**Hand-over note after the customer visit: floor robot for their docking station**

The customer sells a station that charges a cleaning robot, sucks out its dust and refills its water. They now need the robot: one machine that vacuums and mops flats with hard floors, rugs and pets while nobody is home. They plan 200,000 a year.

What their users expect:
- It goes under furniture with 115 mm of clearance and turns on the spot in a gap 450 mm wide.
- It weighs no more than 5 kg. People will grab it by its sides, wherever their hands land.
- It crosses door sills 20 mm high and doesn't fall down stairs.
- Rugs with a pile of up to 8 mm stay dry.
- On one side at least, it mops to within 10 mm of the skirting board.
- It travels at 0.25 m/s or more.
- Suction is 11,000 Pa (0.11 bar).
- It runs for 3.5 hours on a 14.4 V battery, at a mean draw of 20 W.
- It holds at least 250 ml of dust and 45 ml of water between visits to the station.
- Hair can be cleared from it without tools.

The station is fixed. Measured from the floor, the centre line and the robot's rearmost point:
- two charging pins, 48 mm apart and 61 mm up, at 20 V and 1.2 A, with the infrared beacon midway between them
- a water nozzle on the centre line, 40 mm up
- a dust suction mouth of 49 x 20 mm under the robot, centred 140 mm ahead of the rearmost point

The maker is a moulder of household appliances who buys in motors, fans and sensors. Assembly is by hand. The line can turn the product over, but people reach in only from above or below, and every driven module must be run before it goes in.

## Design

**What the brief asks of the machine**

At 4.1 kg the robot weighs 40 N. The hard cases are the 20 mm sill, the wet pads over a rug, and the skirting board. The first two compete for the same 115 mm of height.

**1. A round body that turns about its own axle**

A square body 350 mm wide would clean corners better, but its diagonal is 495 mm and it can't turn in 450 mm. I choose a round body of 175.5 mm radius, with the wheel axle through its centre. The mop pads reach 185 mm from the centre and the side brush's rubber arms 198 mm, so it turns in 396 mm. Only bristles reach further, and they bend. The deck is 79 mm high and the lidar turret brings the height to 104 mm.

**2. Crossing a 20 mm sill**

- The belly is 12 mm above the floor. With fixed wheels, a belly resting on a 20 mm sill would hold the tyres 8 mm in the air. So each 70 mm wheel hangs on a sprung arm that drops 29 mm.
- The arm is also the gearcase. It pivots 60 mm ahead of the axle.
- The arm's spring pulls 10 N (0.19 N/mm x 45.5 mm + 1.5 N). With levers of 41.5 and 60 mm, that is 7 N at the tyre. It has to stay below the tyre's load while the pads press, or the arm leaves its stop.
- The bumper's rim starts at 21.2 mm. The bottom cover ramps from 21.8 mm down to the belly, and two skids lead the sill under the roller's guard.
- At the sill's edge a tyre carrying 18 N needs 18 x 31.6 mm = 0.57 N m.

**3. Keeping the nose down**

Tank, fan and mops sit behind the axle, so the battery goes in front. With the tank full and the wet pads lifted, that alone leaves little load on the caster. A sintered steel block of 34.3 cm³, about 0.23 kg, fills the front corner opposite the side brush.

**4. Mopping, and keeping rugs dry**

- Two 130 mm pads turn on axes 132 mm apart. A spring and the pad's own weight press each with about 3.5 N. Even at a friction coefficient of 1, that needs 3.5 N x 46 mm = 0.16 N m.
- Lifting a whole mop drive by 9 mm would take its motor's tags from 70.3 to 79.3 mm, through the shell's ceiling at 74 mm. Instead, only a hexagonal spindle slides inside the output gear.
- A crank of 5.5 mm throw gives 11 mm: 9 mm of lift and 2 mm below floor level, so that the spring always presses. It needs about 6 N x 5.5 mm = 0.033 N m, and the gearmotor gives 0.1.
- Each plate is moulded round a stem of stainless steel 430, which is magnetic. A magnet in the spindle holds the stem, and the plate pulls off by hand.

**5. Reaching the skirting board**

A pad fixed far enough out would leave a 47 mm dry strip between the pads on every pass. So the right mop's gearcase swings 56 degrees on a 48 mm arm, and only along walls. Its pad then reaches 0.5 mm beyond the body's side. A ball clutch slips at 0.17 N m; through the 44:12 sector that is 0.62 N m, or 13 N at the pad, so a chair leg doesn't break the arm.

**6. Dust and hair**

- The roller floats on two trailing arms, so its bristles follow the floor. Two combs strip hair from it.
- Its guard comes off when two latches are pinched, and the roller then slides off its drive and drops out.
- The side brush pulls off by hand, because a screw through its hub would call for a screwdriver at every tangle. A 1 mm lip in the TPU hub snaps over the head of a screw that stays in the axle. To pass the 5.5 mm head, the lip's 4.9 mm hole stretches by 12%. At a modulus of about 30 MPa that presses with 30 x 0.12 / 1.5 = 2.4 MPa on 17 mm², or 41 N. With a friction coefficient of 0.5, the lip slides along the head's rim at about 20 N. To climb onto the rim from the head's flat underside it needs more, and that pull has to be measured.
- The bin's front leans 6 degrees. Two ribs wedge it back against the foam gasket of the fan's duct.
- A rubber flap over the port in its floor opens to the station's suction.

**7. One set of gears for six drives**

All six trains share one first gear, and five share the second. Torque below is after three meshes at 90% each.

| Drive | Ratio | Speed | Needed | Available |
|---|---|---|---|---|
| Wheel | 63.6 | 94 rpm | 0.3 N m | 0.37 |
| Mop | 48.1 | 208 rpm | 0.16 N m | 0.21 |
| Roller | 7.6 | 1,257 rpm | 0.05 N m | 0.055 |
| Side brush | 40.4 | 185 rpm | 0.03 N m | 0.035 |

Acetal gears run against nylon ones, which wear each other less than like pairs. Next to the wheel, each drive axle runs in a sintered bronze bush.

**8. Knocks, stairs and hands**

- The bumper gives 4 mm, and two light barriers see it move.
- Four cliff sensors watch for stairs.
- A switch at each wheel arm trips in the last 5 mm of drop, so that a sill isn't taken for lifting.
- Tabs on the bumper's rim sit between chassis and tray, so a hand under the bumper lifts the chassis.

**9. Power, leads and hoses**

- Eight cells give 14.4 V x 5.2 Ah = 75 Wh. The fan alone takes 55 W at full power, so full suction is for rugs only.
- Every socket on the main board is on top, within reach from above. Leads to the wheel arms, roller housing and swinging mop have slack.
- Hoses of 4 mm run from the refill valve to the tank, then through a twin-outlet pump to a nozzle over each pad.

**Making it**

- Shells, chassis, covers and wheel gearcases: PC-ABS, injection moulded. The bumper needs slides for its windows.
- Mop gearcases and their covers: PA6-GF30, moulded. Even when damp it is about twice as stiff as PC-ABS.
- Roller housing, guard, wheels and bin: ABS, moulded. The roller's core is sawn from extruded tube.
- Gears: acetal and nylon, moulded. Springs: coiled from wire.
- Tank and lid: PP, moulded and welded.
- Tyres: TPE moulded round the wheels. Roller blades: TPU moulded round the core and the bristles' feet.
- Foam gaskets and flat rubber flaps: die cut.
- Mop and caster stems: cold headed. Charging plates: stamped brass, nickel plated, with legs folded over behind the panel.
- Bought: motors, fan, lidar, pump, battery, sensors, bearings, screws.
- For 200,000 a year, mould cavities and assembly time are still to be worked out.

**Assembly and service**

1. Build and run the wheel, roller, brush and mop modules and the swing drive. Run the fan, pump and lidar too.
2. From below: wheel and roller modules, pin clamps, drop switches, floor sensors, bumper rim, mop tray, caster.
3. From above: wheel springs, brush drive, nose weight, mops, swing drive, fan, duct, tank, pump, rear panel, board, lidar.
4. Close the top shell with ten screws, then screw the bumper to its rim from below.
5. From below: battery, bottom cover, roller, guard, side brush, pads.
6. Drop in the bin and put on the magnetic lid.

To reach the battery, take off the roller's guard, the side brush and the bottom cover (six screws).

**Check against the brief**

- Height 115 mm: met, 104.
- Turning in 450 mm: met, 396 with the mop arm in and 426 with it out.
- Mass 5 kg: met, 4.1.
- Sill 20 mm: to be tested. The torque is there as a short peak, but grip on the edge is uncertain. Friction alone would need a coefficient of 31.6 / 15 = 2.1, so the 1.5 mm tread blocks must hook onto it. If they slip, they must be deeper.
- Stairs, and lifting by the sides: to be tested.
- Dry rugs: to be tested. The pads rise 9 mm, and tyres sinking into an 8 mm pile use up the margin. If a pad touches, the crank needs more throw, and the raised plates need more than the 1.4 mm that is now free above them.
- Skirting within 10 mm: to be tested. The right pad reaches past the body's side, so it depends on how closely the wall sensor holds the body.
- Speed 0.25 m/s: met, 0.29 at 80 rpm, which is below the 94 that the drive can turn.
- Suction: the fan is rated at 11,000 Pa; pressure at the roller is to be tested. Filter and duct cost some, so if the customer means the roller, which has to be asked, the fan must be stronger.
- Run time 3.5 h: to be tested. A new pack gives 75 / 20 = 3.7 h on paper, which leaves little for the way back to the station. An aged pack will fall short. Before release it needs cells above 2.6 Ah.
- Dust 250 ml: met, about 285 ahead of the filter.
- Water 45 ml: met, about 53 up to the overflow.
- Hair without tools: met for the roller; to be tested for the side brush, which needs no tool if its lip passes the screw's head at a pull that fingers can give, and that is more than 20 N; missed for the caster, which is clipped in from inside. Before release, the caster and its wheel must be changed to come off by hand. Still to be worked out are a catch that holds the turning stem but lets go from below, and seats in the fork from which fingers can pull the wheel's pin. The model doesn't have this change yet. Hair on the drive axles is missed too: a screw holds each wheel, and the well leaves it only 4 mm to slide inward off a 10 mm hexagon. Each wheel needs a catch that opens by hand, and room to slide off. Whether the brush, and then the caster, stay on over a sill has to be tested.
- Station: contacts, valve and suction port lie at the given places. Charging is to be tried on the first board.

Weak spots that stay open:
- The pads stand 9 mm proud of the round body at the rear. Nothing senses a touch there, so the route must keep clear.
- A 47 mm strip stays dry while the arm is out, and the next pass must cover it.
- At a wheel peak of 1 N m the last nylon pinion sees about 43 MPa (57 N / (5.5 x 0.8 x 0.3)), near the yield of moist nylon. The motor's current limit must keep the peak from rising further. It must also come down toward the sill's 0.57 N m, or the pinion needs a wider face.
- The wheel spring's balance against the pads and the foam's stiffness are estimates. Both need checking on the first robots.

design.py (build123d, millimetres) builds the pieces and their assembly, and ends with product, the parts list, where each made piece names the folder of its shop programs. Its other words: bodies: what moves as one, the first standing still; joins: how the copies of a body hold; joints: a tree, each at 0 in the pose drawn; stops: copies that meet at the end of a range; couples: gears, screws, belts and cables; followers: pushed along until they touch; rolls: how it runs on the floor; springs: their two ends; cables: drawn only; order: each copy with the way it comes from, and how far; show: about six seconds of the product at work; along: threaded on before the wire is fixed; bends: pressed aside as the other moves; limbs: a latch, tab or flap that bends as part of its piece; yearly: how many are made in a year; spec: the ratings, loads, sizes and flows of such a product; drives: what moves each axis. Part 1 of 5:

FILE: design.py
"""Robot vacuum cleaner and mop. The front is -y, its left is +x, and the origin lies on the floor under the wheel axle."""

import math

from build123d import *


# ---- Moulding and fastening
DRAFT, RIB_DRAFT, SHUT_OFF = 1, 0.6, 3
SKIN, WALL, THIN = 2.5, 3, 2  # outer shells, chassis, inner housings
PLAY, TIGHT, PIN_TIGHT = 0.2, 0.05, 0.015  # running clearance, press fit and press fit of thin pins, on the diameter
BIG_PILOT, BIG_CLEAR, BIG_BOSS = 2.3, 3.3, 6.4  # for 2.9 mm thread-forming screws
SMALL_PILOT, SMALL_CLEAR, SMALL_BOSS = 1.8, 2.5, 5.2  # for 2.2 mm thread-forming screws
MAGNET_D, MAGNET_H = 6, 3

# ---- Body
RADIUS, HEIGHT, DECK = 175.5, 104, 79
SHELL_TOP = DECK - SKIN
CEILING = SHELL_TOP - SKIN
FLOOR_LOW = 21  # underside of the chassis
FLOOR = FLOOR_LOW + WALL
BELLY = 12  # ground clearance of the bottom cover
BELLY_TOP = BELLY + SKIN
BELLY_R, COVER_R, COVER_NOSE, COVER_TAIL = 150, 165, 21.8, 58  # the belly rises in one ramp to above a 20 mm threshold
ROLLER_GAP = (-60.5, 21)  # the cover's opening
SKID_X, SKID_START, SKID_LOW = 22, -85, 7.5  # two skids lead a threshold under the ramps of the roller's guard
SHELL_LOW = 23
SHOULDER_Y, SHOULDER_X = 3, 160.6  # where the rear wall returns behind the bumper
LID_REAR_R, LID_FRONT_R, LID_FRONT_Y = 174.8, 160.5, -3
LEDGE_R, LEDGE_END = 164.5, -1
CHASSIS_FRONT_R, CHASSIS_CORNER_R, CHASSIS_SIDE, CHASSIS_REAR_R = 161, 165.5, 162, 172.5  # the front leaves the bumper room to give from every side
LID_MAGNETS = [(-128, -86), (128, -86), (0, 159)]
LID_PEG_D = 9
LID_GRIPS, GRIP_R, GRIP_LOW = [(54, 61.5), (118.5, 126)], 170, 65  # recesses for a fingertip under the rear of the lid
SHELL_SEAT = 70  # top of the posts that carry the top shell
SHELL_POSTS = [(-70, 150), (70, 150), (-161, 18), (161, 18), (-72, -139.5), (72, -139.5), (-54, -73), (54, -73), (-150, 62), (104, 126)]
COVER_SCREWS = [(-50, -118), (50, -118), (-97, -78), (97, -78), (-40, 28), (40, 28)]
COVER_SEAT = 14.6
TRAY_R, TRAY_LOW, TRAY_SCREWS = 170, FLOOR_LOW - SKIN, [(-157, 33), (157, 33), (0, 160), (-154.5, -49), (154.5, -49)]
DROP_STOP_X, DROP_STOP_Y, DROP_STOP_Z = 140, (23, 34), 14.7  # a shelf of the tray, beside its screw, on which each wheel arm lands
SKIRT_LOW, RIB_TOP, RIB_W = 60.5, 35, 2.2
RIBS = [((70, 150), (36, 150)), ((70, 150), (68.4, 128)), ((104, 126), (68.4, 128)), ((104, 126), (121, 114.5)), ((113.5, 52), (113.5, 39)), ((86, 20), (105, 20)), ((-150, 62), (-150, 39)),
        ((72, -139.5), (72, -108)), ((74, -87), (136, -87))]
PAIRED_RIBS = [((152, 18), (170, 18)), ((41, 81), (41, 70)), ((31, -117), (31, -109)), ((47, -135), (25, -135))]
# a steel block in the nose, opposite the side brush, keeps the caster down when the tank is full and the wet pads are lifted
WEIGHT, WEIGHT_HOLE, WEIGHT_H = [(76, -91.2), (130, -91.2), (107.5, -117), (76, -139.5)], 3.5, 24
WEIGHT_SCREWS, WEIGHT_SCREW_L = [(86, -116), (108, -98)], 32

# ---- Bumper and windows
BUMPER_Y, BUMPER_END, BUMPER_TRAVEL = -2, -3, 4
RIM_LOW, RIM_FLAT, RIM_TOP, RIM_INNER_R = FLOOR_LOW + PLAY, 23, 25, COVER_R + BUMPER_TRAVEL + PLAY  # it passes over a 20 mm threshold
RIM_TAB_X, RIM_TAB_Y, POCKET_TOP = 154.5, (-41, -35), RIM_FLAT + PLAY + WALL
BUMPER_FOOT_R, BUMPER_TOP_R, BUMPER_TOP, LIP_R = 174.4, 171, 78.2, 166.2
RIM_SCREW_R, RIM_SCREW_ANGLES, RIM_SEAT = 171, (-85, -55, -28, 28, 55, 85), RIM_TOP - THIN  # from straight ahead
TONGUE_X, TONGUE_W, TONGUE_TIP, TONGUE_Z, VANE_Y, VANE_T = 62, 10, -121.5, (RIM_LOW + RIM_FLAT) / 2, (-146, -138), 2.4
FRONT_WINDOW = dict(foot=140, head=136, low=30.5, high=72, corner=6)
SIDE_WINDOW = dict(foot=47, head=47, low=45, high=64, corner=2.5)
SIDE_WINDOW_ANGLE, PANE_LAP, PANE_FLANGE = 74.4, 2.4, 1.2

# ---- Turret and keys
TURRET, TURRET_R, TURRET_HOLE_R = (0, -70), 40, 44
SLIT_LOW, SLIT_HIGH, CAP_LOW = 81, 90, 92.3
TURRET_POSTS, TURRET_POST_ARC, TURRET_SCREW_R, SLIT_CORNER = (-146, -34, 34, 146), 10, TURRET_R - 4.3, 2.5
KEY_Y, KEY_PITCH, KEY_D, KEY_STRIP_W, KEY_TRAVEL = -132, 17.5, 13.8, 18.4, 0.25
KEY_PLAY = 0.5  # between a key's flange and the shell, so that no switch is held down
KEYS = [(k * KEY_PITCH, KEY_Y) for k in (-1, 0, 1)]

# ---- Gearing, all 20 degree involute: (module, teeth, profile shift)
SHIFT = 0.3
PINION_12, PINION_18 = (0.5, 12, SHIFT), (0.5, 18, SHIFT)
FIRST_WHEEL, FIRST_PINION = (0.5, 48, -SHIFT), (0.6, 12, SHIFT)
SECOND_WHEEL, SECOND_PINION = (0.6, 52, -SHIFT), (0.8, 12, SHIFT)
AXLE_GEAR, BRUSH_GEAR, MOP_GEAR, SWING_SECTOR = (0.8, 44, -SHIFT), (0.8, 28, -SHIFT), (0.8, 50, -SHIFT), (0.8, 44, -SHIFT)
IDLER, ROLLER_GEAR = (0.6, 40, -SHIFT), (0.6, 34, SHIFT)
CASE_H, CASE_WALL, THRUST, GEAR_ROOM = 13.6, 1.8, 0.6, 1  # gearcases stand on z = 0, open toward +z
CASE_TOP = CASE_H + THIN
LOWER_MESH, UPPER_MESH = (2.8, 8.3), (8.8, 12.8)
PIN_D, PIN_L, PIN_Z, PINION_Z, PINION_L = 2, 14, 0.7, 4.6, 4.2
MOTOR_SHAFT_L, MOTOR_ROOM = 12, 12
LARGE_FACE = dict(shaft=2.3, boss=10, boss_h=2, apart=16, thread=2.5, pitch=0.45, depth=3.6)  # of the 355 and 395 motors
SMALL_FACE = dict(shaft=2, boss=6, boss_h=1.2, apart=17, thread=2, pitch=0.4, depth=3)  # of the 310 motor
BUSH_BORE, BUSH_OD, BUSH_L = 8, 12, 8
BUSH_Z = THIN + THRUST - BUSH_L
AXLE_HEX = 6.8
N20_W, N20_H, N20_SHAFT, N20_FLAT, N20_SHAFT_L, N20_SCREWS = 12, 10, 3, 2.5, 10, 9

# ---- Drive wheels; the arm's x is the robot's y and its y the robot's z, from the axle
WHEEL_D, WHEEL_RIM_D, TYRE_W, TREADS, ARM_X = 70, 62, 20, 20, 132
TYRE_Z = -1 - TYRE_W / 2
ARM_PIVOT, ARM_HOOK, ARM_DROP = (-60, -9), (-60, 32.5), 28
ARM_EARS = [(19.5, -9.5), (-3, 21.5), (-28, -19), (-62, 3.5)]
PIVOT_D, PIVOT_L, PIVOT_X, ARM_FIN = 4, 50, 102, 4
WELL_X, WELL_Y, WELL_ROOF, STOP_ROOF = (107, 150), (-67, 37.5), 71.2, 60
SPRING_X, SPRING_POST_Y, SPRING_POST_D = ARM_X + CASE_H - ARM_FIN / 2, 26, 4.8
MUDGUARD_R, MUDGUARD_ARC, CURTAIN_Y, CURTAIN_LOW = (35.9, 37.7), (141, 185), (-29.5, -27), 60  # together they shut the well ahead of the tyre
# a cam under the arm's pivot meets the switch's lever at 15 mm of the wheel's drop and works it in the last 5 mm of the 29
DROP_SWITCH, DROP_HOLES, DROP_H, DROP_CAM, DROP_LEAD = (122.5, -71.3), 6.5, 5.8, 8.6, (109, -73.5)
PIN_CLAMPS, CLAMP_REACH = [(104.5, ARM_PIVOT[0], -90), (84, -76, 90)], 7  # under the wheel's pin and the roller housing's, with the way to the screw

# ---- Caster
CASTER, CASTER_TRAIL, CASTER_WHEEL_D, CASTER_WHEEL_W = (0, -135), 8, 22, 16
CASTER_WELL_D, CASTER_ROOF, CASTER_ARCH, CASTER_BOSS_TOP, STEM_D = 48, 32, 24, 41, 4
CASTER_LOW, CASTER_RIM, CASTER_PIN_D, CASTER_PIN_L = 5.5, 17, 3, 32

# ---- Roller
ROLLER_Y, ROLLER_Z, ROLLER_R, BLADE_R, ROLLER_X = -30, 20, 20, 19, (-80, 76)
CORE_D, CORE_WALL, SLEEVE_D, BLADE_LEAD_ANGLE, BRISTLE_W, DRIVE_SQUARE = 20, 2, 25, 21, 1.5, 7
BRISTLE_FOOT = (4, 0.8)  # width and thickness of the woven foot that the sleeve is moulded round
HOOD_R, HOOD_LOW, HOOD_X = 22, 6, (-98, 81)
SADDLE_X, END_CAP_X, END_CAP_W, END_CAP_L = -87, -85, 14, 5.4
FLOAT_PIVOT, FLOAT_ARM_X, FLOAT_PIN_D, FLOAT_PIN_L = (-76, 25.5), (76.5, 80.5), 3, 10
FLOAT_SINK, FLOAT_RISE = -2, 5.5  # degrees from where the bristles touch the floor: the housing's weight rests on them, not on a stop
FLOAT_REST = (-63, 20)
FLOAT_ARM_UNDERSIDE = [(-54.7, HOOD_LOW), (-57, FLOAT_REST[1]), (FLOAT_PIVOT[0] + 6, FLOAT_REST[1]), (FLOAT_PIVOT[0] - 3, FLOAT_PIVOT[1] - 3.5), (FLOAT_PIVOT[0] - 4, FLOAT_PIVOT[1] + 1)]
THROAT_TOP, MOUTH_W, MOUTH_Z = 52, 64, (33, 46)
COMBS, COMB_L, COMB_T, COMB_SEAT, COMB_DIP = [(-39, -32), (39, -28)], 68, 1.6, 44.8, 0.7
ROLLER_EARS = [(-13, -6), (22, 8.5), (0, 44.5), (-26.5, 27)]
ROLLER_CASE_SCREWS = [(17, 21), (7, 27)]
DRIVE_BEARING, DRIVE_RING_D, ROLLER_BUSH = (12, 21, 5), 14.9, (4, 8, 4)  # a sealed 6801 and its inner ring, and a sintered bush: bore, outside, width
DRIVE_SEAT_D = DRIVE_BEARING[1] + 3.4
# the guard hangs on two rigid toes in front; at the rear two latches are pinched toward each other, with 6 N each
HOOD_FRONT, HOOD_REAR = [ROLLER_Y + s * (HOOD_R + THIN + 0.5) for s in (-1, 1)]
TOE_X, TOE_W, TOE_FACE, TOE_CATCH, TOE_GRIP = 32, 8, HOOD_FRONT - 1.6, 14, 1.5
LATCH_X, LATCH_T, LATCH_Y, LATCH_TOP, LATCH_CATCH, LATCH_WELL, BARB = 62, 2.2, (-4.2, 19), 11, 8.5, 16, 0.8
GUARD_NOSE, GUARD_FOOT = (-64.5, 8.4), -58.5  # a ramp ahead of each toe lifts the housing over a threshold

# ---- Side brush
BRUSH, BRUSH_PHASE, BRUSH_ARM_R, BRUSH_R = (-117, -94), 32, 48, 84  # the tufts pass 10 mm ahead of where the tyre touches the floor
BRUSH_HUB_D, BRUSH_SEAT, TUFT_ROOT_R, TUFT_ROOT_D = 26, 11, 44, 3
BRUSH_NECK_D, BRUSH_BUTTON = 4.7, BRUSH_SEAT - 1  # a lip in the brush's hub snaps over the head of a screw in the axle's end
BRUSH_EARS, BRUSH_LUGS = [(-2.5, 14.5), (34.7, 0.7), (33.7, -45.3)], [(-16.5, 9.5), (47.5, -21)]

# ---- Mops; the gearcase is drawn as the right one stands at rest
MOP_X, MOP_Y, MOP_Z, PAD_D, PAD_T, PLATE_D, PLATE_Z = 66, 100, FLOOR + 0.3, 130, 4, 122, 5
MOP_ARM, MOP_ARM_ANGLE, MOP_SWING, LEFT_MOP_TURN, MOP_LIFT = 48, -115, 56, 100, 9
MOP_EARS, MOP_LUGS = [(-15.5, 18.5), (23.5, 4), (15.5, -18.5), (-49.5, -22.5)], [(27, -7), (-19.5, -43)]
MOP_POST_D, MOP_BOSS_D, MOP_BUSH, MOP_FLANGE = 7, 22.4, (16, 18, 6), (24, 1)  # flanged plain bush
MOP_SINK, MOP_SPARE = 2, 0.6  # the spindle's travel below the floor, which lets the spring press the pad, and above the crank's stroke
SPINDLE_HEX, STEM_HEX, STEM_Z, STEM_L, HUB_LOW, HUB_TOP, HUB_D = 11.5, 8, 3.5, 20.5, -2.8, 15.4, 15.8
STEM_FOOT, STEM_POINT, MOP_MAGNET_D = (10, 3.5), 1.5, 8  # the foot that the plate is moulded round, and the chamfer that finds the socket
LIFT_ANGLE, LIFT_MOTOR_X, CRANK_Z, CRANK_PIN_D, LIFT_DISC_D = -128, 23.5, 23.7, 3, 26
CRANK_THROW = (MOP_LIFT + MOP_SINK) / 2
CRANK_TOUCH = math.degrees(math.acos(1 - MOP_SINK / CRANK_THROW))  # from its lowest point to where it meets the disc, as drawn
LIFT_DISC_Z = CRANK_Z - CRANK_THROW + MOP_SINK + CRANK_PIN_D / 2
LIFT_SCREW_R, LIFT_SCREW_ANGLES, LIFT_SPRING_L, LIFT_WALL = 18.5, (-62, 62, 180), 23, 1.6
SWING_SEAT, SWING_PLATE, SWING_SCREWS = MOP_Z + CASE_TOP + PLAY, 1.4, [(0, -13), (0, -22)]
SWING_PINION_Z, SWING_PINION_L, SWING_JOURNAL = 3, 5.1, (5.6, 4)  # from the motor's face, downward
# two sprung balls in a hub on the motor's shaft drive the pinion's notched cup, and let go at 0.17 N m, which is 0.6 N m or 13 N at the pad
CUP_BORE, CUP_D, CUP_FLOOR, CUP_DEPTH, CUP_NOTCHES = 12, 16, 1.5, 5.6, 6
CLUTCH_SLEEVE_D, BALL_D, BALL_R = 5.2, 3, 5
CUP_Z = SWING_PINION_Z + SWING_PINION_L + CUP_FLOOR
BALL_Z, JOURNAL_Z = CUP_Z + 3.2, CUP_Z + CUP_DEPTH + PLAY
SWING_GUIDE_R = 62  # a runner under the arm and a track over its lift cap keep the spindle upright

# ---- Air and water
BIN_FRONT, BIN_REAR, BIN_X, BIN_KNEE, BIN_TAIL, BIN_TOP, BIN_LEAN = 12, 68, 84, 28, 44, 73, 6
BIN_LID_LOW, LID_FOAM, BIN_LATCH, BIN_CATCH_Z = BIN_TOP + 1, 1.5, (74, 38), 61
BIN_MAGNET, BIN_SENSOR, BIN_SENSOR_EAR = (78, 18), (90.4, 14.7), 5.4
FENCE_GAP, FENCE_FRONT = 0.6, 2.2  # the fence returns round the bin's front corners
BIN_STOP_X, BIN_STOP_TOP = 76, 68  # there two ribs lean as the bin does, and wedge it against the duct's gasket
BIN_INLET, BIN_OUTLET = (62, 36, 47), (64, 59, 69)  # width, sill, lintel
FILTER_W, FILTER_Y, FILTER_T, FILTER_H = 84, 55, 9, 45.7
PORT_W, PORT_Y, FLAP_T, FLAP_SET, INLET_FLAP_T = 40, (30, 44), 2, 0.6, 0.5
FAN, FAN_R, FAN_Z, FAN_INLET_D, FAN_HUB_D, SNOUT_X, SNOUT_END = (0, 110), 35, (29, 54), 26, 38, (13, 35), 160
DUCT_FRONT, DUCT_Z, DUCT_POSTS = 70.9, (56, 70), [(-41, 81), (41, 81), (-6, 151)]
TANK, TANK_TOP, TANK_POSTS = [(119, 48), (162, 48), (151, 79), (131, 109), (119, 109)], 67, [(113.5, 52), (121, 114.5)]
TANK_PORTS, ELBOW_D, OVERFLOW, OVERFLOW_TOP = [(127, 98), (130, 62)], 4, (133, 78), 63
NOZZLES, NOZZLE_D, NOZZLE_H, DRIP_Z = [(-90, 135), (90, 135)], 3.6, 6, 18.4
PUMP, PUMP_SCREWS, PUMP_SEAT = (-44, 146), [(-60, 146), (-30, 154)], 31
PANEL_W, PANEL_TOP, CONTACT_X, CONTACT_Y, CONTACT_Z, REFILL_Z, REFILL_D = 108, 70, 24, 171, 61, 40, 10
CONTACT_W, CONTACT_H, CONTACT_T, CONTACT_LEG, CONTACT_LEG_W, CONTACT_BEND, CONTACT_WALL = 20, 8, 0.46, 8, 4, 0.5, 2.6
REFILL_Y, REFILL_TURN, REFILL_EARS, REFILL_SEAT = RADIUS - 0.4, 125, 9, 166.5

# ---- Electrics
BAY_X, BAY_Y, BAY_ROOF, BATTERY, BATTERY_X = 72, (-107, -67), 53.5, (135, 37.5, 37.5), -3.7
PACK_PLUG, PACK_PLUG_SIZE, PACK_PLUG_LOW = (67.6, -77.5), (5.4, 10), 36  # the lead is looped, so that the pack is out of the bay before it is unplugged
PACK_PLUG_TOP = BAY_ROOF + WALL + 1.5
BOARD_Z, BOARD_T, BOARD_CORNER, BOARD_HOLE, KEY_SWITCH_H = 63, 1.6, 2, 3.2, 7
BOARD = [(-54, -151), (54, -151), (66, -134), (86, -134), (128, -92), (128, -80), (48, -80), (48, -108), (-48, -108), (-48, -80), (-99, -80), (-99, -121), (-86, -134), (-66, -134)]
BOARD_POSTS = [(-31, -117), (31, -117), (-64, -101), (64, -101), (123, -86.5)]
# every socket is on top of the board: those along its edges, with the way that their mouths face, and the upright ones, with their turn
EDGE_SOCKETS = {"battery": (64.5, -80, 90), "roller": (76, -80, 90), "left mop": (91, -80, 90), "left wheel": (110.3, -80, 90), "fan": (-66.5, -80, 90), "right mop": (-87, -80, 90),
                "right wheel": (-99, -101, 180), "lidar": (22, -108, 90), "front sensor": (0, -151, 270)}
TOP_SOCKETS = {"left sensors": (65, -128.5, 0), "rear panel": (99, -113, 45), "left drop": (115.5, -96.5, 45), "power switch": (53.5, -100, 90), "swing": (-79.5, -97, 0), "pump": (-53.5, -100, 90),
               "speaker": (57, -119.5, 0), "right sensors": (-57, -128.5, 0), "side brush": (-78, -128.5, 0), "right drop": (-93, -115.5, 90)}
LIDAR_POSTS, LIDAR_SEAT, LIDAR_TOP, LIDAR_MOTOR, LIDAR_SOCKET = [(-39, -97), (39, -97), (-43, -73), (43, -73)], 63, 73.6, (-46, 24), (14, 22)
FRONT_SENSOR_POSTS, FRONT_SENSOR_SEAT, FRONT_SENSOR_TOP = [(-47, -135), (47, -135)], 41, 60
WALL_SENSOR_POST, WALL_SENSOR_SEAT = (157, -25), 46
CLIFF_SENSORS, CLIFF_SIZE = [(-41, -147, -16), (41, -147, 16), (-156.5, -11, 90), (156.5, -11, 90)], (20, 7, 18.8)
CARPET_SENSOR, CARPET_D, POWER_SWITCH = (-37, -130, 0), 12, (97.3, 24)
SENSOR_SOCKET, SENSOR_TOP = (8, 5), 30  # each floor sensor snaps into the chassis by its socket, and is plugged in from above
SPEAKER, SPEAKER_Y, SPEAKER_D = (-29, 40.5), 166, 28  # x and z, behind the right louvres
BARRIER_Y, BARRIER_W, BARRIER_L, BARRIER_EAR = -134, 11, 10, 8.6


# ---- Sketch and feature helpers
def polar(r, angle, at=(0, 0)):
    return (at[0] + r * math.cos(math.radians(angle)), at[1] + r * math.sin(math.radians(angle)))


def turned(point, angle, about=(0, 0)):
    x, y = point[0] - about[0], point[1] - about[1]
    return polar(math.hypot(x, y), math.degrees(math.atan2(y, x)) + angle, about)


def bearing(start, end):
    return math.degrees(math.atan2(end[1] - start[1], end[0] - start[0]))


def disc(d, at=(0, 0)):
    return Pos(*at) * Face(Wire.make_circle(d / 2))


def discs(d, places):
    return [disc(d, at) for at in places]


def outline(points, r=0):
    """A polygon with its corners rounded."""
    area = sum(a[0] * b[1] - a[1] * b[0] for a, b in zip(points, [*points[1:], points[0]]))
    face = Face(Wire.make_polygon([(*p, 0) for p in (points if area > 0 else points[::-1])]))
    return face.fillet_2d(r, face.vertices()) if r else face


def rect(x0, x1, y0, y1, r=0):
    return outline([(x0, y0), (x1, y0), (x1, y1), (x0, y1)], r)


def centred(w, h, at=(0, 0), r=0):
    return rect(at[0] - w / 2, at[0] + w / 2, at[1] - h / 2, at[1] + h / 2, r)


def pair(x0, x1, y0, y1, r=0):
    """A rectangle and its mirror image."""
    return [rect(s * x0, s * x1, y0, y1, r) for s in (1, -1)]


def hexagon(flats):
    return outline([polar(flats / math.sqrt(3), 60 * k) for k in range(6)])


def arc(r, a0, a1, at=(0, 0)):
    return Edge.make_three_point_arc(*[(*polar(r, a, at), 0) for a in (a0, (a0 + a1) / 2, a1)])


def closed(edges):
    """The face inside edges that are joined end to start by straight lines."""
    links = [Edge.make_line(a @ 1, b @ 0) for a, b in zip(edges, [*edges[1:], edges[0]]) if (a @ 1 - b @ 0).length > 1e-6]
    face = Face(Wire([*edges, *links]))
    return face if face.normal_at().Z > 0 else -face


def sector(r0, r1, a0, a1, at=(0, 0)):
    return closed([arc(r1, a0, a1, at), arc(r0, a1, a0, at)])


def hull(circles, grow=0):
    """The belt line round circles (centre, radius)."""
    outer = [max(circles, key=lambda c: turned(c[0], -a)[0] + c[1]) for a in range(360)]
    ring = [c for k, c in enumerate(outer) if c != outer[k - 1]]
    leave = [bearing(a[0], b[0]) - math.degrees(math.acos((a[1] - b[1]) / math.dist(a[0], b[0]))) for a, b in zip(ring, [*ring[1:], ring[0]])]
    return closed([arc(r + grow, leave[k - 1], leave[k - 1] + (leave[k] - leave[k - 1]) % 360, at) for k, (at, r) in enumerate(ring)])


def slot(a, b, w):
    return hull([(a, w / 2), (b, w / 2)])


def bar(a, b, w):
    return Pos(*a) * Rot(0, 0, bearing(a, b)) * rect(0, math.dist(a, b), -w / 2, w / 2)


def prism(sketch, z0, z1, draft=None, on=Plane.XY):
    """Extrudes a sketch from z0 to z1, narrowing toward z1. Walls to 3 mm go without draft."""
    draft = DRAFT * (abs(z1 - z0) > 3) if draft is None else draft
    solids = []
    for face in [f for s in (sketch if isinstance(sketch, list) else [sketch]) for f in s.faces()]:
        solid = Solid.extrude(Pos(0, 0, z0) * face, (0, 0, z1 - z0))
        if draft:
            sides = [f for f in solid.faces() if abs(f.normal_at().Z) < 0.5]
            solid = solid.draft(sides, Plane((0, 0, z0), z_dir=(0, 0, z1 - z0)), draft)
        solids.append(on.location * solid)
    return solids


def pad(sketch, z0, z1, draft=None, on=Plane.XY):
    add(prism(sketch, z0, z1, draft, on))


def pocket(sketch, z0, z1, draft=None, on=Plane.XY):
    add(prism(sketch, z0, z1, draft, on), mode=Mode.SUBTRACT)


def holes(d, places, z0, z1, on=Plane.XY):
    pocket(discs(d, places), z0, z1, 0, on)


def pilots(d, places, z0, z1):
    """Holes for thread-forming screws, on tapered core pins."""
    pocket(discs(d + 0.05, places), z0, z1, RIB_DRAFT)


def spun(profile, at=(0, 0)):
    """Revolves a profile of (radius, z) corners, or a sketch of it, about an upright axis."""
    face = outline(profile) if isinstance(profile, list) else profile
    return Pos(*at) * Solid.revolve(Plane.XZ.location * face, 360, Axis.Z)


def lead_in(d, places, z, way=-1, size=0.4):
    """Chamfers the mouths of holes that run from z the given way."""
    add([spun([(0, z), (d / 2 + size, z), (d / 2 - 0.1, z + way * (size + 0.1)), (0, z + way * (size + 0.1))], at) for at in places], mode=Mode.SUBTRACT)


def posts(rows):
    """Screw posts, each (place, base, top), on a wall of the chassis. Tall ones are cored from that wall's far face."""
    bosses, cores = [], []
    for at, base, top in rows:
        depth = min(8.8, top - base + WALL - 1)
        bosses += prism(disc(BIG_BOSS + 2 * (top - base) * math.tan(math.radians(RIB_DRAFT)), at), base, top, RIB_DRAFT)
        cores += prism(disc(BIG_PILOT, at), top, top - depth, 0)
        if top - base > 13:
            cores += prism(Pos(*at) * hexagon(4.1), base - WALL, top - depth - 2.2, RIB_DRAFT)
    add(bosses)
    add(cores, mode=Mode.SUBTRACT)


SIDE = Plane.YZ  # sketch in (y, z), extrude along +x
FRONT = Plane.XZ  # sketch in (x, z), extrude along -y


# ---- Gear trains
def tip_radius(gear):
    module, teeth, shift = gear
    return module * (teeth / 2 + 0.9 + shift)


def root_radius(gear):
    module, teeth, shift = gear
    return module * (teeth / 2 - 1.2 + shift)


def spacing(a, b):
    return a[0] * (a[1] + b[1]) / 2


def toothed(gear):
    """Involute outline with a tooth on +x, thinned by a tenth of the module for backlash."""
    module, teeth, shift = gear
    pressure = math.radians(20)
    base, tip, root = module * teeth / 2 * math.cos(pressure), tip_radius(gear), root_radius(gear)

    def half(r):
        roll = math.acos(min(1, base / r))
        return math.degrees((math.pi / 2 + 2 * shift * math.tan(pressure) - 0.1) / teeth + math.tan(pressure) - pressure - math.tan(roll) + roll)

    foot = base if base > root + 0.1 else root
    flank, edges = (foot, (foot + tip) / 2, tip), []
    for k in range(teeth):
        a = 360 * k / teeth
        edges.append(Edge.make_three_point_arc(*[(*polar(r, a - half(r)), 0) for r in flank]))
        edges.append(Edge.make_three_point_arc(*[(*polar(r, a + half(r)), 0) for r in flank[::-1]]))
        edges.append(Edge.make_line((*polar(root, a + half(foot)), 0), (*polar(root, a + 360 / teeth - half(foot)), 0)))
    return closed(edges)


def train(*stages, face=LARGE_FACE):
    """Stages from the output back to the motor, each (wheel, pinion, direction): the centres of all shafts and the room round each."""
    centres = [(0, 0)]
    for wheel, pinion, direction in stages:
        centres.append(polar(spacing(wheel, pinion), direction, centres[-1]))
    radii = [tip_radius(wheel) + GEAR_ROOM for wheel, _, _ in stages] + [MOTOR_ROOM]
    ratio = math.prod(wheel[1] / pinion[1] for wheel, pinion, _ in stages)
    return dict(stages=stages, centres=centres, room=list(zip(centres, radii)), ratio=ratio, across=stages[-1][2] + 90, face=face)


def meshed(wheel, pinion, direction, phase=0):
    """The turn of a pinion that lies in that direction from its wheel."""
    return direction + 180 - (180 - wheel[1] * (direction - phase)) % 360 / pinion[1]


def shafts(gears, phase=0):
    """Where each shaft of a train stands, turned so that its teeth mesh."""
    places = [Rot(0, 0, phase)]
    for stage, centre in zip(gears["stages"], gears["centres"][1:]):
        phase = meshed(*stage, phase)
        places.append(Pos(*centre) * Rot(0, 0, phase))
    return places


def motor_screws(gears):
    return [polar(s * gears["face"]["apart"] / 2, gears["across"], gears["centres"][-1]) for s in (1, -1)]


WHEEL_STAGES = [(AXLE_GEAR, SECOND_PINION, 180), (SECOND_WHEEL, FIRST_PINION, 180), (FIRST_WHEEL, PINION_12, 126)]
LEFT_WHEEL_TRAIN = train(*WHEEL_STAGES)
RIGHT_WHEEL_TRAIN = train(*[(wheel, pinion, 180 - direction) for wheel, pinion, direction in WHEEL_STAGES])
BRUSH_TRAIN = train((BRUSH_GEAR, SECOND_PINION, -12), (SECOND_WHEEL, FIRST_PINION, -76), (FIRST_WHEEL, PINION_12, -36), face=SMALL_FACE)
MOP_TRAIN = train((MOP_GEAR, SECOND_PINION, -124), (SECOND_WHEEL, FIRST_PINION, -165), (FIRST_WHEEL, PINION_18, 110))
ROLLER_TRAIN = train((ROLLER_GEAR, IDLER, 63), (IDLER, FIRST_PINION, 172), (FIRST_WHEEL, PINION_18, 121))

LEFT_MOP, RIGHT_MOP = (MOP_X, MOP_Y), (-MOP_X, MOP_Y)
MOP_PIVOT = polar(MOP_ARM, MOP_ARM_ANGLE, RIGHT_MOP)
SWING_MOTOR = polar(spacing(SWING_SECTOR, SECOND_PINION), MOP_ARM_ANGLE, MOP_PIVOT)
SWING_POSTS = [(SWING_MOTOR[0] + x, SWING_MOTOR[1] + y) for x, y in SWING_SCREWS]
SWING_ARC = (MOP_ARM_ANGLE + 180 - 8, MOP_ARM_ANGLE + 180 + MOP_SWING + 8)
LEFT_MOP_POSTS = [turned((MOP_X + x, MOP_Y + y), LEFT_MOP_TURN, LEFT_MOP) for x, y in MOP_LUGS]
BRUSH_POSTS = [(BRUSH[0] + x, BRUSH[1] + y) for x, y in BRUSH_LUGS]
WALL_SENSOR_POSTS = [(s * WALL_SENSOR_POST[0], WALL_SENSOR_POST[1]) for s in (1, -1)]
SPRING_POSTS = [(s * SPRING_X, SPRING_POST_Y) for s in (1, -1)]
BARRIER_SCREWS = [(s * TONGUE_X, BARRIER_Y + BARRIER_EAR) for s in (1, -1)]
DROP_SCREWS, DROP_PEGS = [[(s * (DROP_SWITCH[0] + t * DROP_HOLES / 2), DROP_SWITCH[1]) for s in (1, -1)] for t in (1, -1)]
CLAMPS = [(s * x, y, way) for x, y, way in PIN_CLAMPS for s in (1, -1)]
CLAMP_SCREWS = [polar(CLAMP_REACH, way, (x, y)) for x, y, way in CLAMPS]
REFILL_SCREWS = [polar(s * REFILL_EARS, 90 - REFILL_TURN, (0, REFILL_Z)) for s in (1, -1)]  # x and z
RIM_SCREWS = [polar(RIM_SCREW_R, a - 90, (0, BUMPER_Y)) for a in RIM_SCREW_ANGLES]
TURRET_SCREWS = [polar(TURRET_SCREW_R, a, TURRET) for a in TURRET_POSTS]
LIFT_SCREWS = [polar(LIFT_SCREW_R, a) for a in LIFT_SCREW_ANGLES]
AXLE_Z = WHEEL_D / 2
PIVOT_Y, PIVOT_Z = ARM_PIVOT[0], AXLE_Z + ARM_PIVOT[1]
SPRING_Z = AXLE_Z + ARM_HOOK[1]
SPRING_POST_TOP = SPRING_Z + 1.2
LEAN = math.tan(math.radians(BIN_LEAN))
BIN_FACE = Plane((0, BIN_FRONT, FLOOR), x_dir=(1, 0, 0), z_dir=(0, -1, -LEAN))  # the bin's leaning front
THROAT_GAP, LIP_BEND = 4.1, 0.4  # between the throat and the bin, and how far the bin bends the gasket's lip
BIN_LATCHES = [Pos(s * BIN_LATCH[0], BIN_LATCH[1]) * Rot(0, 0, 90 - 45 * s) for s in (1, -1)]  # on the bin's slanting walls, with x outward
BIN_SENSOR_SCREW = (BIN_SENSOR[0] + BIN_SENSOR_EAR, BIN_SENSOR[1])


# ---- Shells
def rear_half(r, front, corner):
    face = (disc(2 * r) & rect(-r - 1, r + 1, front, r + 1)).face()
    return face.fillet_2d(corner, [v for v in face.vertices() if abs(v.Y - front) < 0.01])


def key_strip(grow=0):
    return slot(KEYS[0], KEYS[-1], KEY_STRIP_W + 2 * grow)


def bin_outline(grow=0, front=BIN_FRONT):
    half = [(BIN_X + grow, front - grow), (BIN_X + grow, BIN_KNEE + 0.4 * grow), (BIN_TAIL + 0.4 * grow, BIN_REAR + grow)]
    return outline(half + [(-x, y) for x, y in half[::-1]], max(4 + grow, 1))


def make_lid():
    with BuildPart() as lid:
        plan = (rear_half(LID_REAR_R, SHOULDER_Y, 5) + disc(2 * LID_FRONT_R, (0, LID_FRONT_Y))).face()
        plan = plan.fillet_2d(4, [v for v in plan.vertices() if abs(v.Y - SHOULDER_Y) < 0.01 and abs(v.X) < LID_FRONT_R + 1])
        pad(plan, SHELL_TOP, DECK)
        fillet(lid.faces().sort_by(Axis.Z)[-1].edges(), 1.4)
        pocket([disc(2 * TURRET_HOLE_R, TURRET), key_strip(0.3)], SHELL_TOP, DECK)
        chamfer([e for e in lid.edges().group_by(Axis.Z)[-1] if math.hypot(e.center().X, e.center().Y) < 150], 0.4)
        pad(discs(LID_PEG_D, LID_MAGNETS), SHELL_TOP, SHELL_TOP - MAGNET_H)
        holes(MAGNET_D + 0.1, LID_MAGNETS, SHELL_TOP - MAGNET_H, SHELL_TOP)
    return lid.part


def shell_openings():
    """The open front, the notches over the chassis and the gap for the rear panel."""
    gaps = [(rect(-SHOULDER_X, SHOULDER_X, -5, 15), CEILING), (rect(-CHASSIS_SIDE - 1.6, CHASSIS_SIDE + 1.6, -5, 15), FLOOR + PLAY),
            (rect(-PANEL_W / 2 - 0.4, PANEL_W / 2 + 0.4, 150, RADIUS + 5), PANEL_TOP + PLAY)]
    return [prism(plan, SHELL_LOW, top, SHUT_OFF)[0] for plan, top in gaps]


def make_top_shell():
    with BuildPart() as shell:
        pad(rear_half(RADIUS, SHOULDER_Y, 5), SHELL_LOW, SHELL_TOP)
        pocket(rear_half(RADIUS - SKIN, SHOULDER_Y + SKIN, 5 - SKIN), SHELL_LOW, CEILING)
        add(shell_openings(), mode=Mode.SUBTRACT)
        front = rect(-RADIUS, RADIUS, -RADIUS, SHOULDER_Y + 2)
        pad(disc(2 * (LID_FRONT_R - 1), (0, LID_FRONT_Y)) & front, CEILING, SHELL_TOP)
        pad((disc(2 * LEDGE_R) - disc(2 * (LID_FRONT_R - 3), (0, LID_FRONT_Y))) & rect(-RADIUS, RADIUS, -RADIUS, LEDGE_END), CEILING - SKIN, CEILING)  # ledge under the bumper's lip
        pad(sector(LEDGE_R - 0.1 - SKIN, LEDGE_R - 0.1, -178, -2), CEILING - SKIN, SKIRT_LOW, RIB_DRAFT)  # skirt behind the bumper
        pad(sector(RADIUS - 7.3, RADIUS - 5.5, 72, 108), CEILING, PANEL_TOP - 1)  # behind the rear panel, against the dock's push
        pad(sector(MOP_ARM - 1.2, MOP_ARM + 1.2, *SWING_ARC, MOP_PIVOT), CEILING, MOP_Z + SPRING_SEAT + LIFT_SPRING_L + LIFT_WALL + PLAY)  # track over the swinging mop
        pad([sector(GRIP_R - SKIN, RADIUS - SKIN, a - 0.8, b + 0.8) for a, b in LID_GRIPS], CEILING, GRIP_LOW - SKIN)
        pocket([sector(GRIP_R, RADIUS + 1, a, b) for a, b in LID_GRIPS], SHELL_TOP, GRIP_LOW)
        # collar that carries the turret cap
        pad(disc(2 * (TURRET_R - 0.1), TURRET), SHELL_TOP, SLIT_LOW)
        pocket(disc(2 * (TURRET_R - THIN), TURRET), CEILING, SLIT_LOW)
        pad([sector(TURRET_R - 7, TURRET_R - 1, a - 6, a + 6, TURRET) for a in TURRET_POSTS], SLIT_LOW - THIN, SLIT_LOW)
        holes(SMALL_CLEAR, TURRET_SCREWS, SLIT_LOW - THIN, SLIT_LOW)
        # key strip
        pad(key_strip(), SHELL_TOP, DECK)
        pocket(key_strip(-0.9), CEILING, DECK - THIN)
        holes(KEY_D + 0.6, KEYS, DECK - THIN, DECK)
        # bin opening with its collar
        pad(bin_outline(8, 8) + [at * rect(0, 10.6, -8.5, 8.5, 3) for at in BIN_LATCHES], CEILING, CEILING - 1.8)
        pocket(bin_outline(6, 8) + [at * rect(0, 8.6, -6.5, 6.5, 1) for at in BIN_LATCHES], CEILING - 1.8, SHELL_TOP)
        # screw cups, magnet cups and the recess of the power switch
        pad(discs(10, SHELL_POSTS), CEILING, SHELL_SEAT)
        pocket(discs(6.8, SHELL_POSTS), SHELL_TOP, SHELL_SEAT + THIN)
        holes(BIG_CLEAR, SHELL_POSTS, SHELL_SEAT, SHELL_SEAT + THIN)
        pad(discs(LID_PEG_D + 4, LID_MAGNETS), CEILING, SHELL_TOP - MAGNET_H - THIN)
        pad(discs(MAGNET_D + 3.6, LID_MAGNETS), SHELL_TOP - MAGNET_H - THIN, SHELL_TOP - 2 * MAGNET_H - 1.6)
        holes(LID_PEG_D + 0.4, LID_MAGNETS, SHELL_TOP, SHELL_TOP - MAGNET_H)
        holes(MAGNET_D + 0.1, LID_MAGNETS, SHELL_TOP - MAGNET_H, SHELL_TOP - 2 * MAGNET_H)
        pad(centred(14.4, 20, POWER_SWITCH, 2), CEILING, SHELL_SEAT)
        pocket(centred(11, 16.4, POWER_SWITCH, 0.6), SHELL_TOP, SHELL_SEAT + THIN)
        pocket(centred(8.5, 13.5, POWER_SWITCH), SHELL_SEAT, SHELL_SEAT + THIN)
    return shell.part


def make_turret_cap():
    with BuildPart() as cap:
        add(spun([(0, HEIGHT), (TURRET_R - 0.7, HEIGHT), (TURRET_R, CAP_LOW), (TURRET_R - 0.3, CAP_LOW), (TURRET_R - 0.3, SLIT_HIGH),
                  (TURRET_R - THIN, SLIT_HIGH), (TURRET_R - THIN - 0.7, HEIGHT - THIN), (0, HEIGHT - THIN)]))
        fillet(cap.edges().sort_by(Axis.Z)[-1], 1.4)
        half = TURRET_POST_ARC / 2
        pad([sector(TURRET_R - 6.9, TURRET_R - 1.2, a - half, a + half) for a in TURRET_POSTS], HEIGHT - THIN, SLIT_HIGH, RIB_DRAFT)
        pad([sector(TURRET_R - 6.7, TURRET_R - 0.4, a - half + 0.3, a + half - 0.3) for a in TURRET_POSTS], SLIT_HIGH, SLIT_LOW, RIB_DRAFT)
        # the slits' upper corners are round
        side, low = (TURRET_R - 1) * math.sin(math.radians(half - 0.7)) + SLIT_CORNER, SLIT_HIGH - SLIT_CORNER
        flare = rect(-side + 0.3, side - 0.3, low + 0.3, SLIT_HIGH) - discs(2 * SLIT_CORNER, [(s * side, low) for s in (1, -1)])
        wall = prism(disc(2 * TURRET_R - 1.2) - disc(2 * (TURRET_R - THIN)), low, SLIT_HIGH)[0]
        add([Rot(0, 0, a) * (prism(flare, TURRET_R - 4, TURRET_R, 0, SIDE)[0] & wall) for a in TURRET_POSTS])
        pilots(SMALL_PILOT, [polar(TURRET_SCREW_R, a) for a in TURRET_POSTS], SLIT_LOW, HEIGHT - 5.5)
    return cap.part


KEY_FLANGE = DECK - THIN - KEY_PLAY - (BOARD_Z + BOARD_T + KEY_SWITCH_H)


def make_key():
    """Stands on the button of its switch at z = 0."""
    top = KEY_FLANGE + KEY_PLAY + THIN
    with BuildPart() as key:
        pad(disc(KEY_D), KEY_FLANGE, top)
        fillet(key.faces().sort_by(Axis.Z)[-1].edges(), 0.4)
        pad(disc(KEY_D + 1.6), KEY_FLANGE, KEY_FLANGE - 1.1)
        holes(KEY_D - 3, [(0, 0)], KEY_FLANGE - 1.1, top - 1.6)
        pad(disc(3), top - 1.6, 0)
    return key.part


def bumper_cone(inset):
    """The solid inside the bumper's skin, less an inset."""
    return spun([(0, RIM_TOP), (BUMPER_FOOT_R - inset, RIM_TOP), (BUMPER_TOP_R - inset, BUMPER_TOP), (0, BUMPER_TOP)])


def behind_bumper():
    return prism(rect(-RADIUS, RADIUS, BUMPER_END - BUMPER_Y, RADIUS), RIM_TOP, BUMPER_TOP + 1, -RIB_DRAFT)[0]


def window_prism(window, grow=0, draft=-RIB_DRAFT):
    """A window's outline, drawn out through the front of the bumper."""
    foot, head, low, high = window["foot"] / 2 + grow, window["head"] / 2 + grow, window["low"] - grow, window["high"] + grow
    start = math.sqrt((BUMPER_TOP_R - 5) ** 2 - foot**2)
    return prism(outline([(-foot, low), (foot, low), (head, high), (-head, high)], max(window["corner"] + grow, 0.6)), start, RADIUS + 50, draft, FRONT)[0]


SIDE_WINDOWS = (SIDE_WINDOW_ANGLE, -SIDE_WINDOW_ANGLE)


def window_openings():
    """The side ones run along x, as the mould's slides do."""
    angle = math.radians(SIDE_WINDOW_ANGLE)
    middle, half = (1.4 - BUMPER_TOP_R) * math.cos(angle), SIDE_WINDOW["foot"] / 2 * math.sin(angle) + 0.5
    side = rect(middle - half, middle + half, SIDE_WINDOW["low"], SIDE_WINDOW["high"], SIDE_WINDOW["corner"] - 0.5)
    return [window_prism(FRONT_WINDOW), *[prism(side, s * 152, s * (RADIUS + 50), -RIB_DRAFT, SIDE)[0] for s in (1, -1)]]


def make_bumper():
    """About its own centre, as are the rim and the panes."""
    slope = (BUMPER_FOOT_R - BUMPER_TOP_R) / (BUMPER_TOP - RIM_TOP)
    with BuildPart() as bumper:
        section = outline([(BUMPER_FOOT_R, RIM_TOP), (BUMPER_TOP_R, BUMPER_TOP), (LIP_R, BUMPER_TOP - 1), (LIP_R, BUMPER_TOP - 3),
                           (BUMPER_TOP_R - SKIN + 3 * slope, BUMPER_TOP - 3), (BUMPER_FOOT_R - SKIN, RIM_TOP)])
        add(spun(section.fillet_2d(1, section.vertices().sort_by(Axis.Y)[-2:])))
        screws = [(x, y - BUMPER_Y) for x, y in RIM_SCREWS]
        add([spun([(0, RIM_TOP), (2.2, RIM_TOP), (2.7, BUMPER_TOP - 2), (0, BUMPER_TOP - 2)], at) & bumper_cone(1) for at in screws])
        pilots(SMALL_PILOT, screws, RIM_TOP, RIM_TOP + 10)
        add(behind_bumper(), mode=Mode.SUBTRACT)
        add(window_openings(), mode=Mode.SUBTRACT)
    return bumper.part


def pane(window):
    with BuildPart() as glass:
        add((bumper_cone(SKIN) - bumper_cone(SKIN + PANE_FLANGE)) & window_prism(window, PANE_LAP, 0))
        add(window_prism(window, -1.8, 0), mode=Mode.SUBTRACT)
        add((bumper_cone(0) - bumper_cone(SKIN)) & window_prism(window, -0.1, 0))
    return glass.part


def make_front_window():
    return pane(FRONT_WINDOW)


def make_side_window():
    return pane(SIDE_WINDOW)


def make_bumper_rim():
    tip, end, screws = TONGUE_TIP - BUMPER_Y, BUMPER_END - BUMPER_Y, [(x, y - BUMPER_Y) for x, y in RIM_SCREWS]
    inside, corner = disc(2 * RIM_INNER_R + 2), RIM_FLAT - RIM_LOW - 0.1
    with BuildPart() as rim:
        bead = outline([(RIM_INNER_R, RIM_LOW), (RADIUS, RIM_LOW), (RADIUS, RIM_FLAT), (RADIUS - 0.1, RIM_TOP - 0.8), (BUMPER_FOOT_R, RIM_TOP), (RADIUS - 2.5, RIM_TOP), (RADIUS - 2.6, RIM_FLAT),
                        (RIM_INNER_R, RIM_FLAT)])
        add(spun(bead.fillet_2d(0.8, bead.vertices().sort_by_distance((RADIUS, RIM_LOW, 0))[:1])))
        add(prism(rect(-RADIUS - 5, end, RIM_LOW, RIM_TOP + 5, corner), -RADIUS - 1, RADIUS + 1, 0, SIDE), mode=Mode.INTERSECT)
        # two tongues under the chassis: a vane guides each and breaks a light beam, and a nose carries the spring
        pad([r & inside for r in pair(TONGUE_X - TONGUE_W / 2, TONGUE_X + TONGUE_W / 2, -RADIUS, tip)] + pair(TONGUE_X - 1.8, TONGUE_X + 1.8, tip - 1, tip + 4.5), RIM_LOW, RIM_FLAT)
        pad(pair(TONGUE_X - VANE_T / 2, TONGUE_X + VANE_T / 2, VANE_Y[0] - BUMPER_Y, VANE_Y[1] - BUMPER_Y), RIM_FLAT, POCKET_TOP + 6, RIB_DRAFT)
        # tabs between the chassis and the tray bear a hand that lifts the robot by its sides
        pad([r & inside for r in pair(RIM_TAB_X, RADIUS, *[y - BUMPER_Y for y in RIM_TAB_Y])], RIM_LOW, RIM_FLAT)
        pad(discs(7, screws), RIM_LOW, RIM_FLAT)
        pad(discs(7, screws), RIM_FLAT, RIM_TOP)
        pocket(discs(4.7, screws), RIM_LOW, RIM_SEAT, DRAFT)
        pocket(discs(SMALL_CLEAR + 0.1, screws), RIM_TOP, RIM_SEAT)
    return rim.part


def rear_cone(inset):
    slope = math.tan(math.radians(DRAFT)) * (SHELL_TOP - SHELL_LOW)
    return spun([(0, SHELL_LOW), (RADIUS - inset, SHELL_LOW), (RADIUS - inset - slope, SHELL_TOP), (0, SHELL_TOP)])


def panel_outline(inset=0):
    half, lean = PANEL_W / 2 - inset, (PANEL_TOP - SHELL_LOW) * math.tan(math.radians(SHUT_OFF))
    return outline([(-half, SHELL_LOW + PLAY), (half, SHELL_LOW + PLAY), (half - lean, PANEL_TOP - inset), (lean - half, PANEL_TOP - inset)])

def make_rear_panel():
    """Faces the dock: charging plates, refill port, and louvres for the fan and the speaker."""
    with BuildPart() as panel:
        add((rear_cone(0) - rear_cone(SKIN + PLAY)) & prism(panel_outline(), -150, -RADIUS - 1, RIB_DRAFT, FRONT)[0])
        frame = rect(-PANEL_W / 2 - 5, PANEL_W / 2 + 5, FLOOR, PANEL_TOP + 2.5) - (panel_outline(3) & rect(-PANEL_W, PANEL_W, FLOOR + 3, PANEL_TOP))
        add((rear_cone(SKIN + PLAY) - rear_cone(SKIN + PLAY + 1.6)) & prism(frame, -150, -RADIUS, 0, FRONT)[0])
        add(prism(centred(2 * CONTACT_X + 28, 14, (0, CONTACT_Z), 3), -RADIUS, CONTACT_WALL - CONTACT_Y, RIB_DRAFT, FRONT)[0] & rear_cone(1))
        pocket(centred(2 * CONTACT_X + 24, 10.5, (0, CONTACT_Z), 2), -RADIUS, -CONTACT_Y, on=FRONT)
        legs = [(s * CONTACT_X + t * (CONTACT_W - CONTACT_T) / 2, CONTACT_Z) for s in (1, -1) for t in (1, -1)]
        pocket([centred(1.2, CONTACT_LEG_W + PLAY, at) for at in legs], -CONTACT_Y, WALL - CONTACT_Y, on=FRONT)
        holes(6.1, [(0, CONTACT_Z)], -CONTACT_Y, CONTACT_WALL - CONTACT_Y, FRONT)
        pocket([r for z in range(30, 52, 4) for r in pair(14, 44, z - 1.2, z + 1.2)], -RADIUS - 1, -162, 0, FRONT)
        # the speaker's seat, and two bosses for the refill valve
        seats = prism([disc(SPEAKER_D + 0.6, SPEAKER) - disc(SPEAKER_D - 3.6, SPEAKER)], -RADIUS, -SPEAKER_Y, RIB_DRAFT, FRONT)
        seats += prism(discs(SMALL_BOSS, REFILL_SCREWS), -RADIUS, -REFILL_SEAT, RIB_DRAFT, FRONT)
        add([seat & rear_cone(SKIN + PLAY) for seat in seats])
        holes(SMALL_PILOT, REFILL_SCREWS, -REFILL_SEAT, -REFILL_SEAT - 6, FRONT)
        holes(REFILL_D + PLAY, [(0, REFILL_Z)], -RADIUS - 1, -168, FRONT)
    return panel.part


def charging_plate(depth, kept):
    """The face lies on z = 0 to CONTACT_T; the legs are what is kept of a band so deep."""
    half, outer = CONTACT_W / 2, CONTACT_BEND + CONTACT_T
    with BuildPart() as plate:
        band = rect(-half, half, -depth - CONTACT_T, CONTACT_T, outer) - rect(CONTACT_T - half, half - CONTACT_T, -depth, 0, CONTACT_BEND)
        pad(band & kept, -CONTACT_LEG_W / 2, CONTACT_LEG_W / 2, 0, FRONT)
        pad(centred(CONTACT_W - 4, CONTACT_H), 0, CONTACT_T)
    return plate.part


def charging_plate_blank():
    return charging_plate(CONTACT_LEG + 2, rect(-CONTACT_W, CONTACT_W, -CONTACT_LEG, 1))


def make_charging_plate():
    """Its two legs are folded over behind the panel."""
    tab = CONTACT_LEG - CONTACT_WALL + CONTACT_BEND - math.pi / 2 * (CONTACT_BEND + CONTACT_T / 2)
    end = CONTACT_W / 2 - CONTACT_T - CONTACT_BEND - tab
    return charging_plate(CONTACT_WALL, rect(-CONTACT_W, CONTACT_W, -CONTACT_LEG, 1) - rect(-end, end, -CONTACT_LEG, -1))


def sensor_windows(length, width, sensors):
    return [Pos(x, y) * Rot(0, 0, a) * centred(length, width) for x, y, a in sensors]


def mop_openings():
    """The curved slot in which the right mop's spindle swings, and the hole of the left one."""
    start, ends = MOP_ARM_ANGLE + 180, [RIGHT_MOP, turned(RIGHT_MOP, MOP_SWING, MOP_PIVOT)]
    path = sector(MOP_ARM - MOP_BOSS_D / 2 - 0.6, MOP_ARM + MOP_BOSS_D / 2 + 0.6, start, start + MOP_SWING, MOP_PIVOT) + discs(MOP_BOSS_D + 1.2, ends)
    return [path, disc(MOP_BOSS_D + 0.4, LEFT_MOP)]


def wheel_wells():
    """Room for tyre, gearcase and spring."""
    (well_in, well_out), (front, rear) = WELL_X, WELL_Y
    rooms = [((well_in, ARM_X + 1.5, -40, rear), WELL_ROOF), ((ARM_X - 5, well_out, front, rear), STOP_ROOF), ((ARM_X - 5, ARM_X + 8, -40, 12), WELL_ROOF)]
    return [solid for plan, roof in rooms for solid in prism(pair(*plan), FLOOR_LOW, roof)]


def pin_notches():
    """Open downward, for the pivot pins of the wheel arms and the roller housing."""
    pins = [(PIVOT_X - 0.3, PIVOT_X + PIVOT_L + 0.3, PIVOT_Y, PIVOT_Z, PIVOT_D), (FLOAT_ARM_X[1], FLOAT_ARM_X[0] + FLOAT_PIN_L + 0.3, *FLOAT_PIVOT, FLOAT_PIN_D)]
    return [prism(hull([((y, z), d / 2 + 0.05), ((y, z - 12), d / 2 + 0.3)]), s * x0, s * x1, 0, SIDE)[0] for x0, x1, y, z, d in pins for s in (1, -1)]


def bumper_pockets():
    """Open downward and outward, for the rim's tongues and tabs, with room for the bumper to turn."""
    half, (front, rear) = TONGUE_W / 2 + 0.9, RIM_TAB_Y
    plans = pair(TONGUE_X - half, TONGUE_X + half, -CHASSIS_FRONT_R, TONGUE_TIP + BUMPER_TRAVEL + 0.1) + pair(WELL_X[1] - 1, CHASSIS_SIDE + 3, front - 2.7, rear + 5.7)
    return prism(plans, FLOOR_LOW, RIM_FLAT + PLAY, SHUT_OFF)
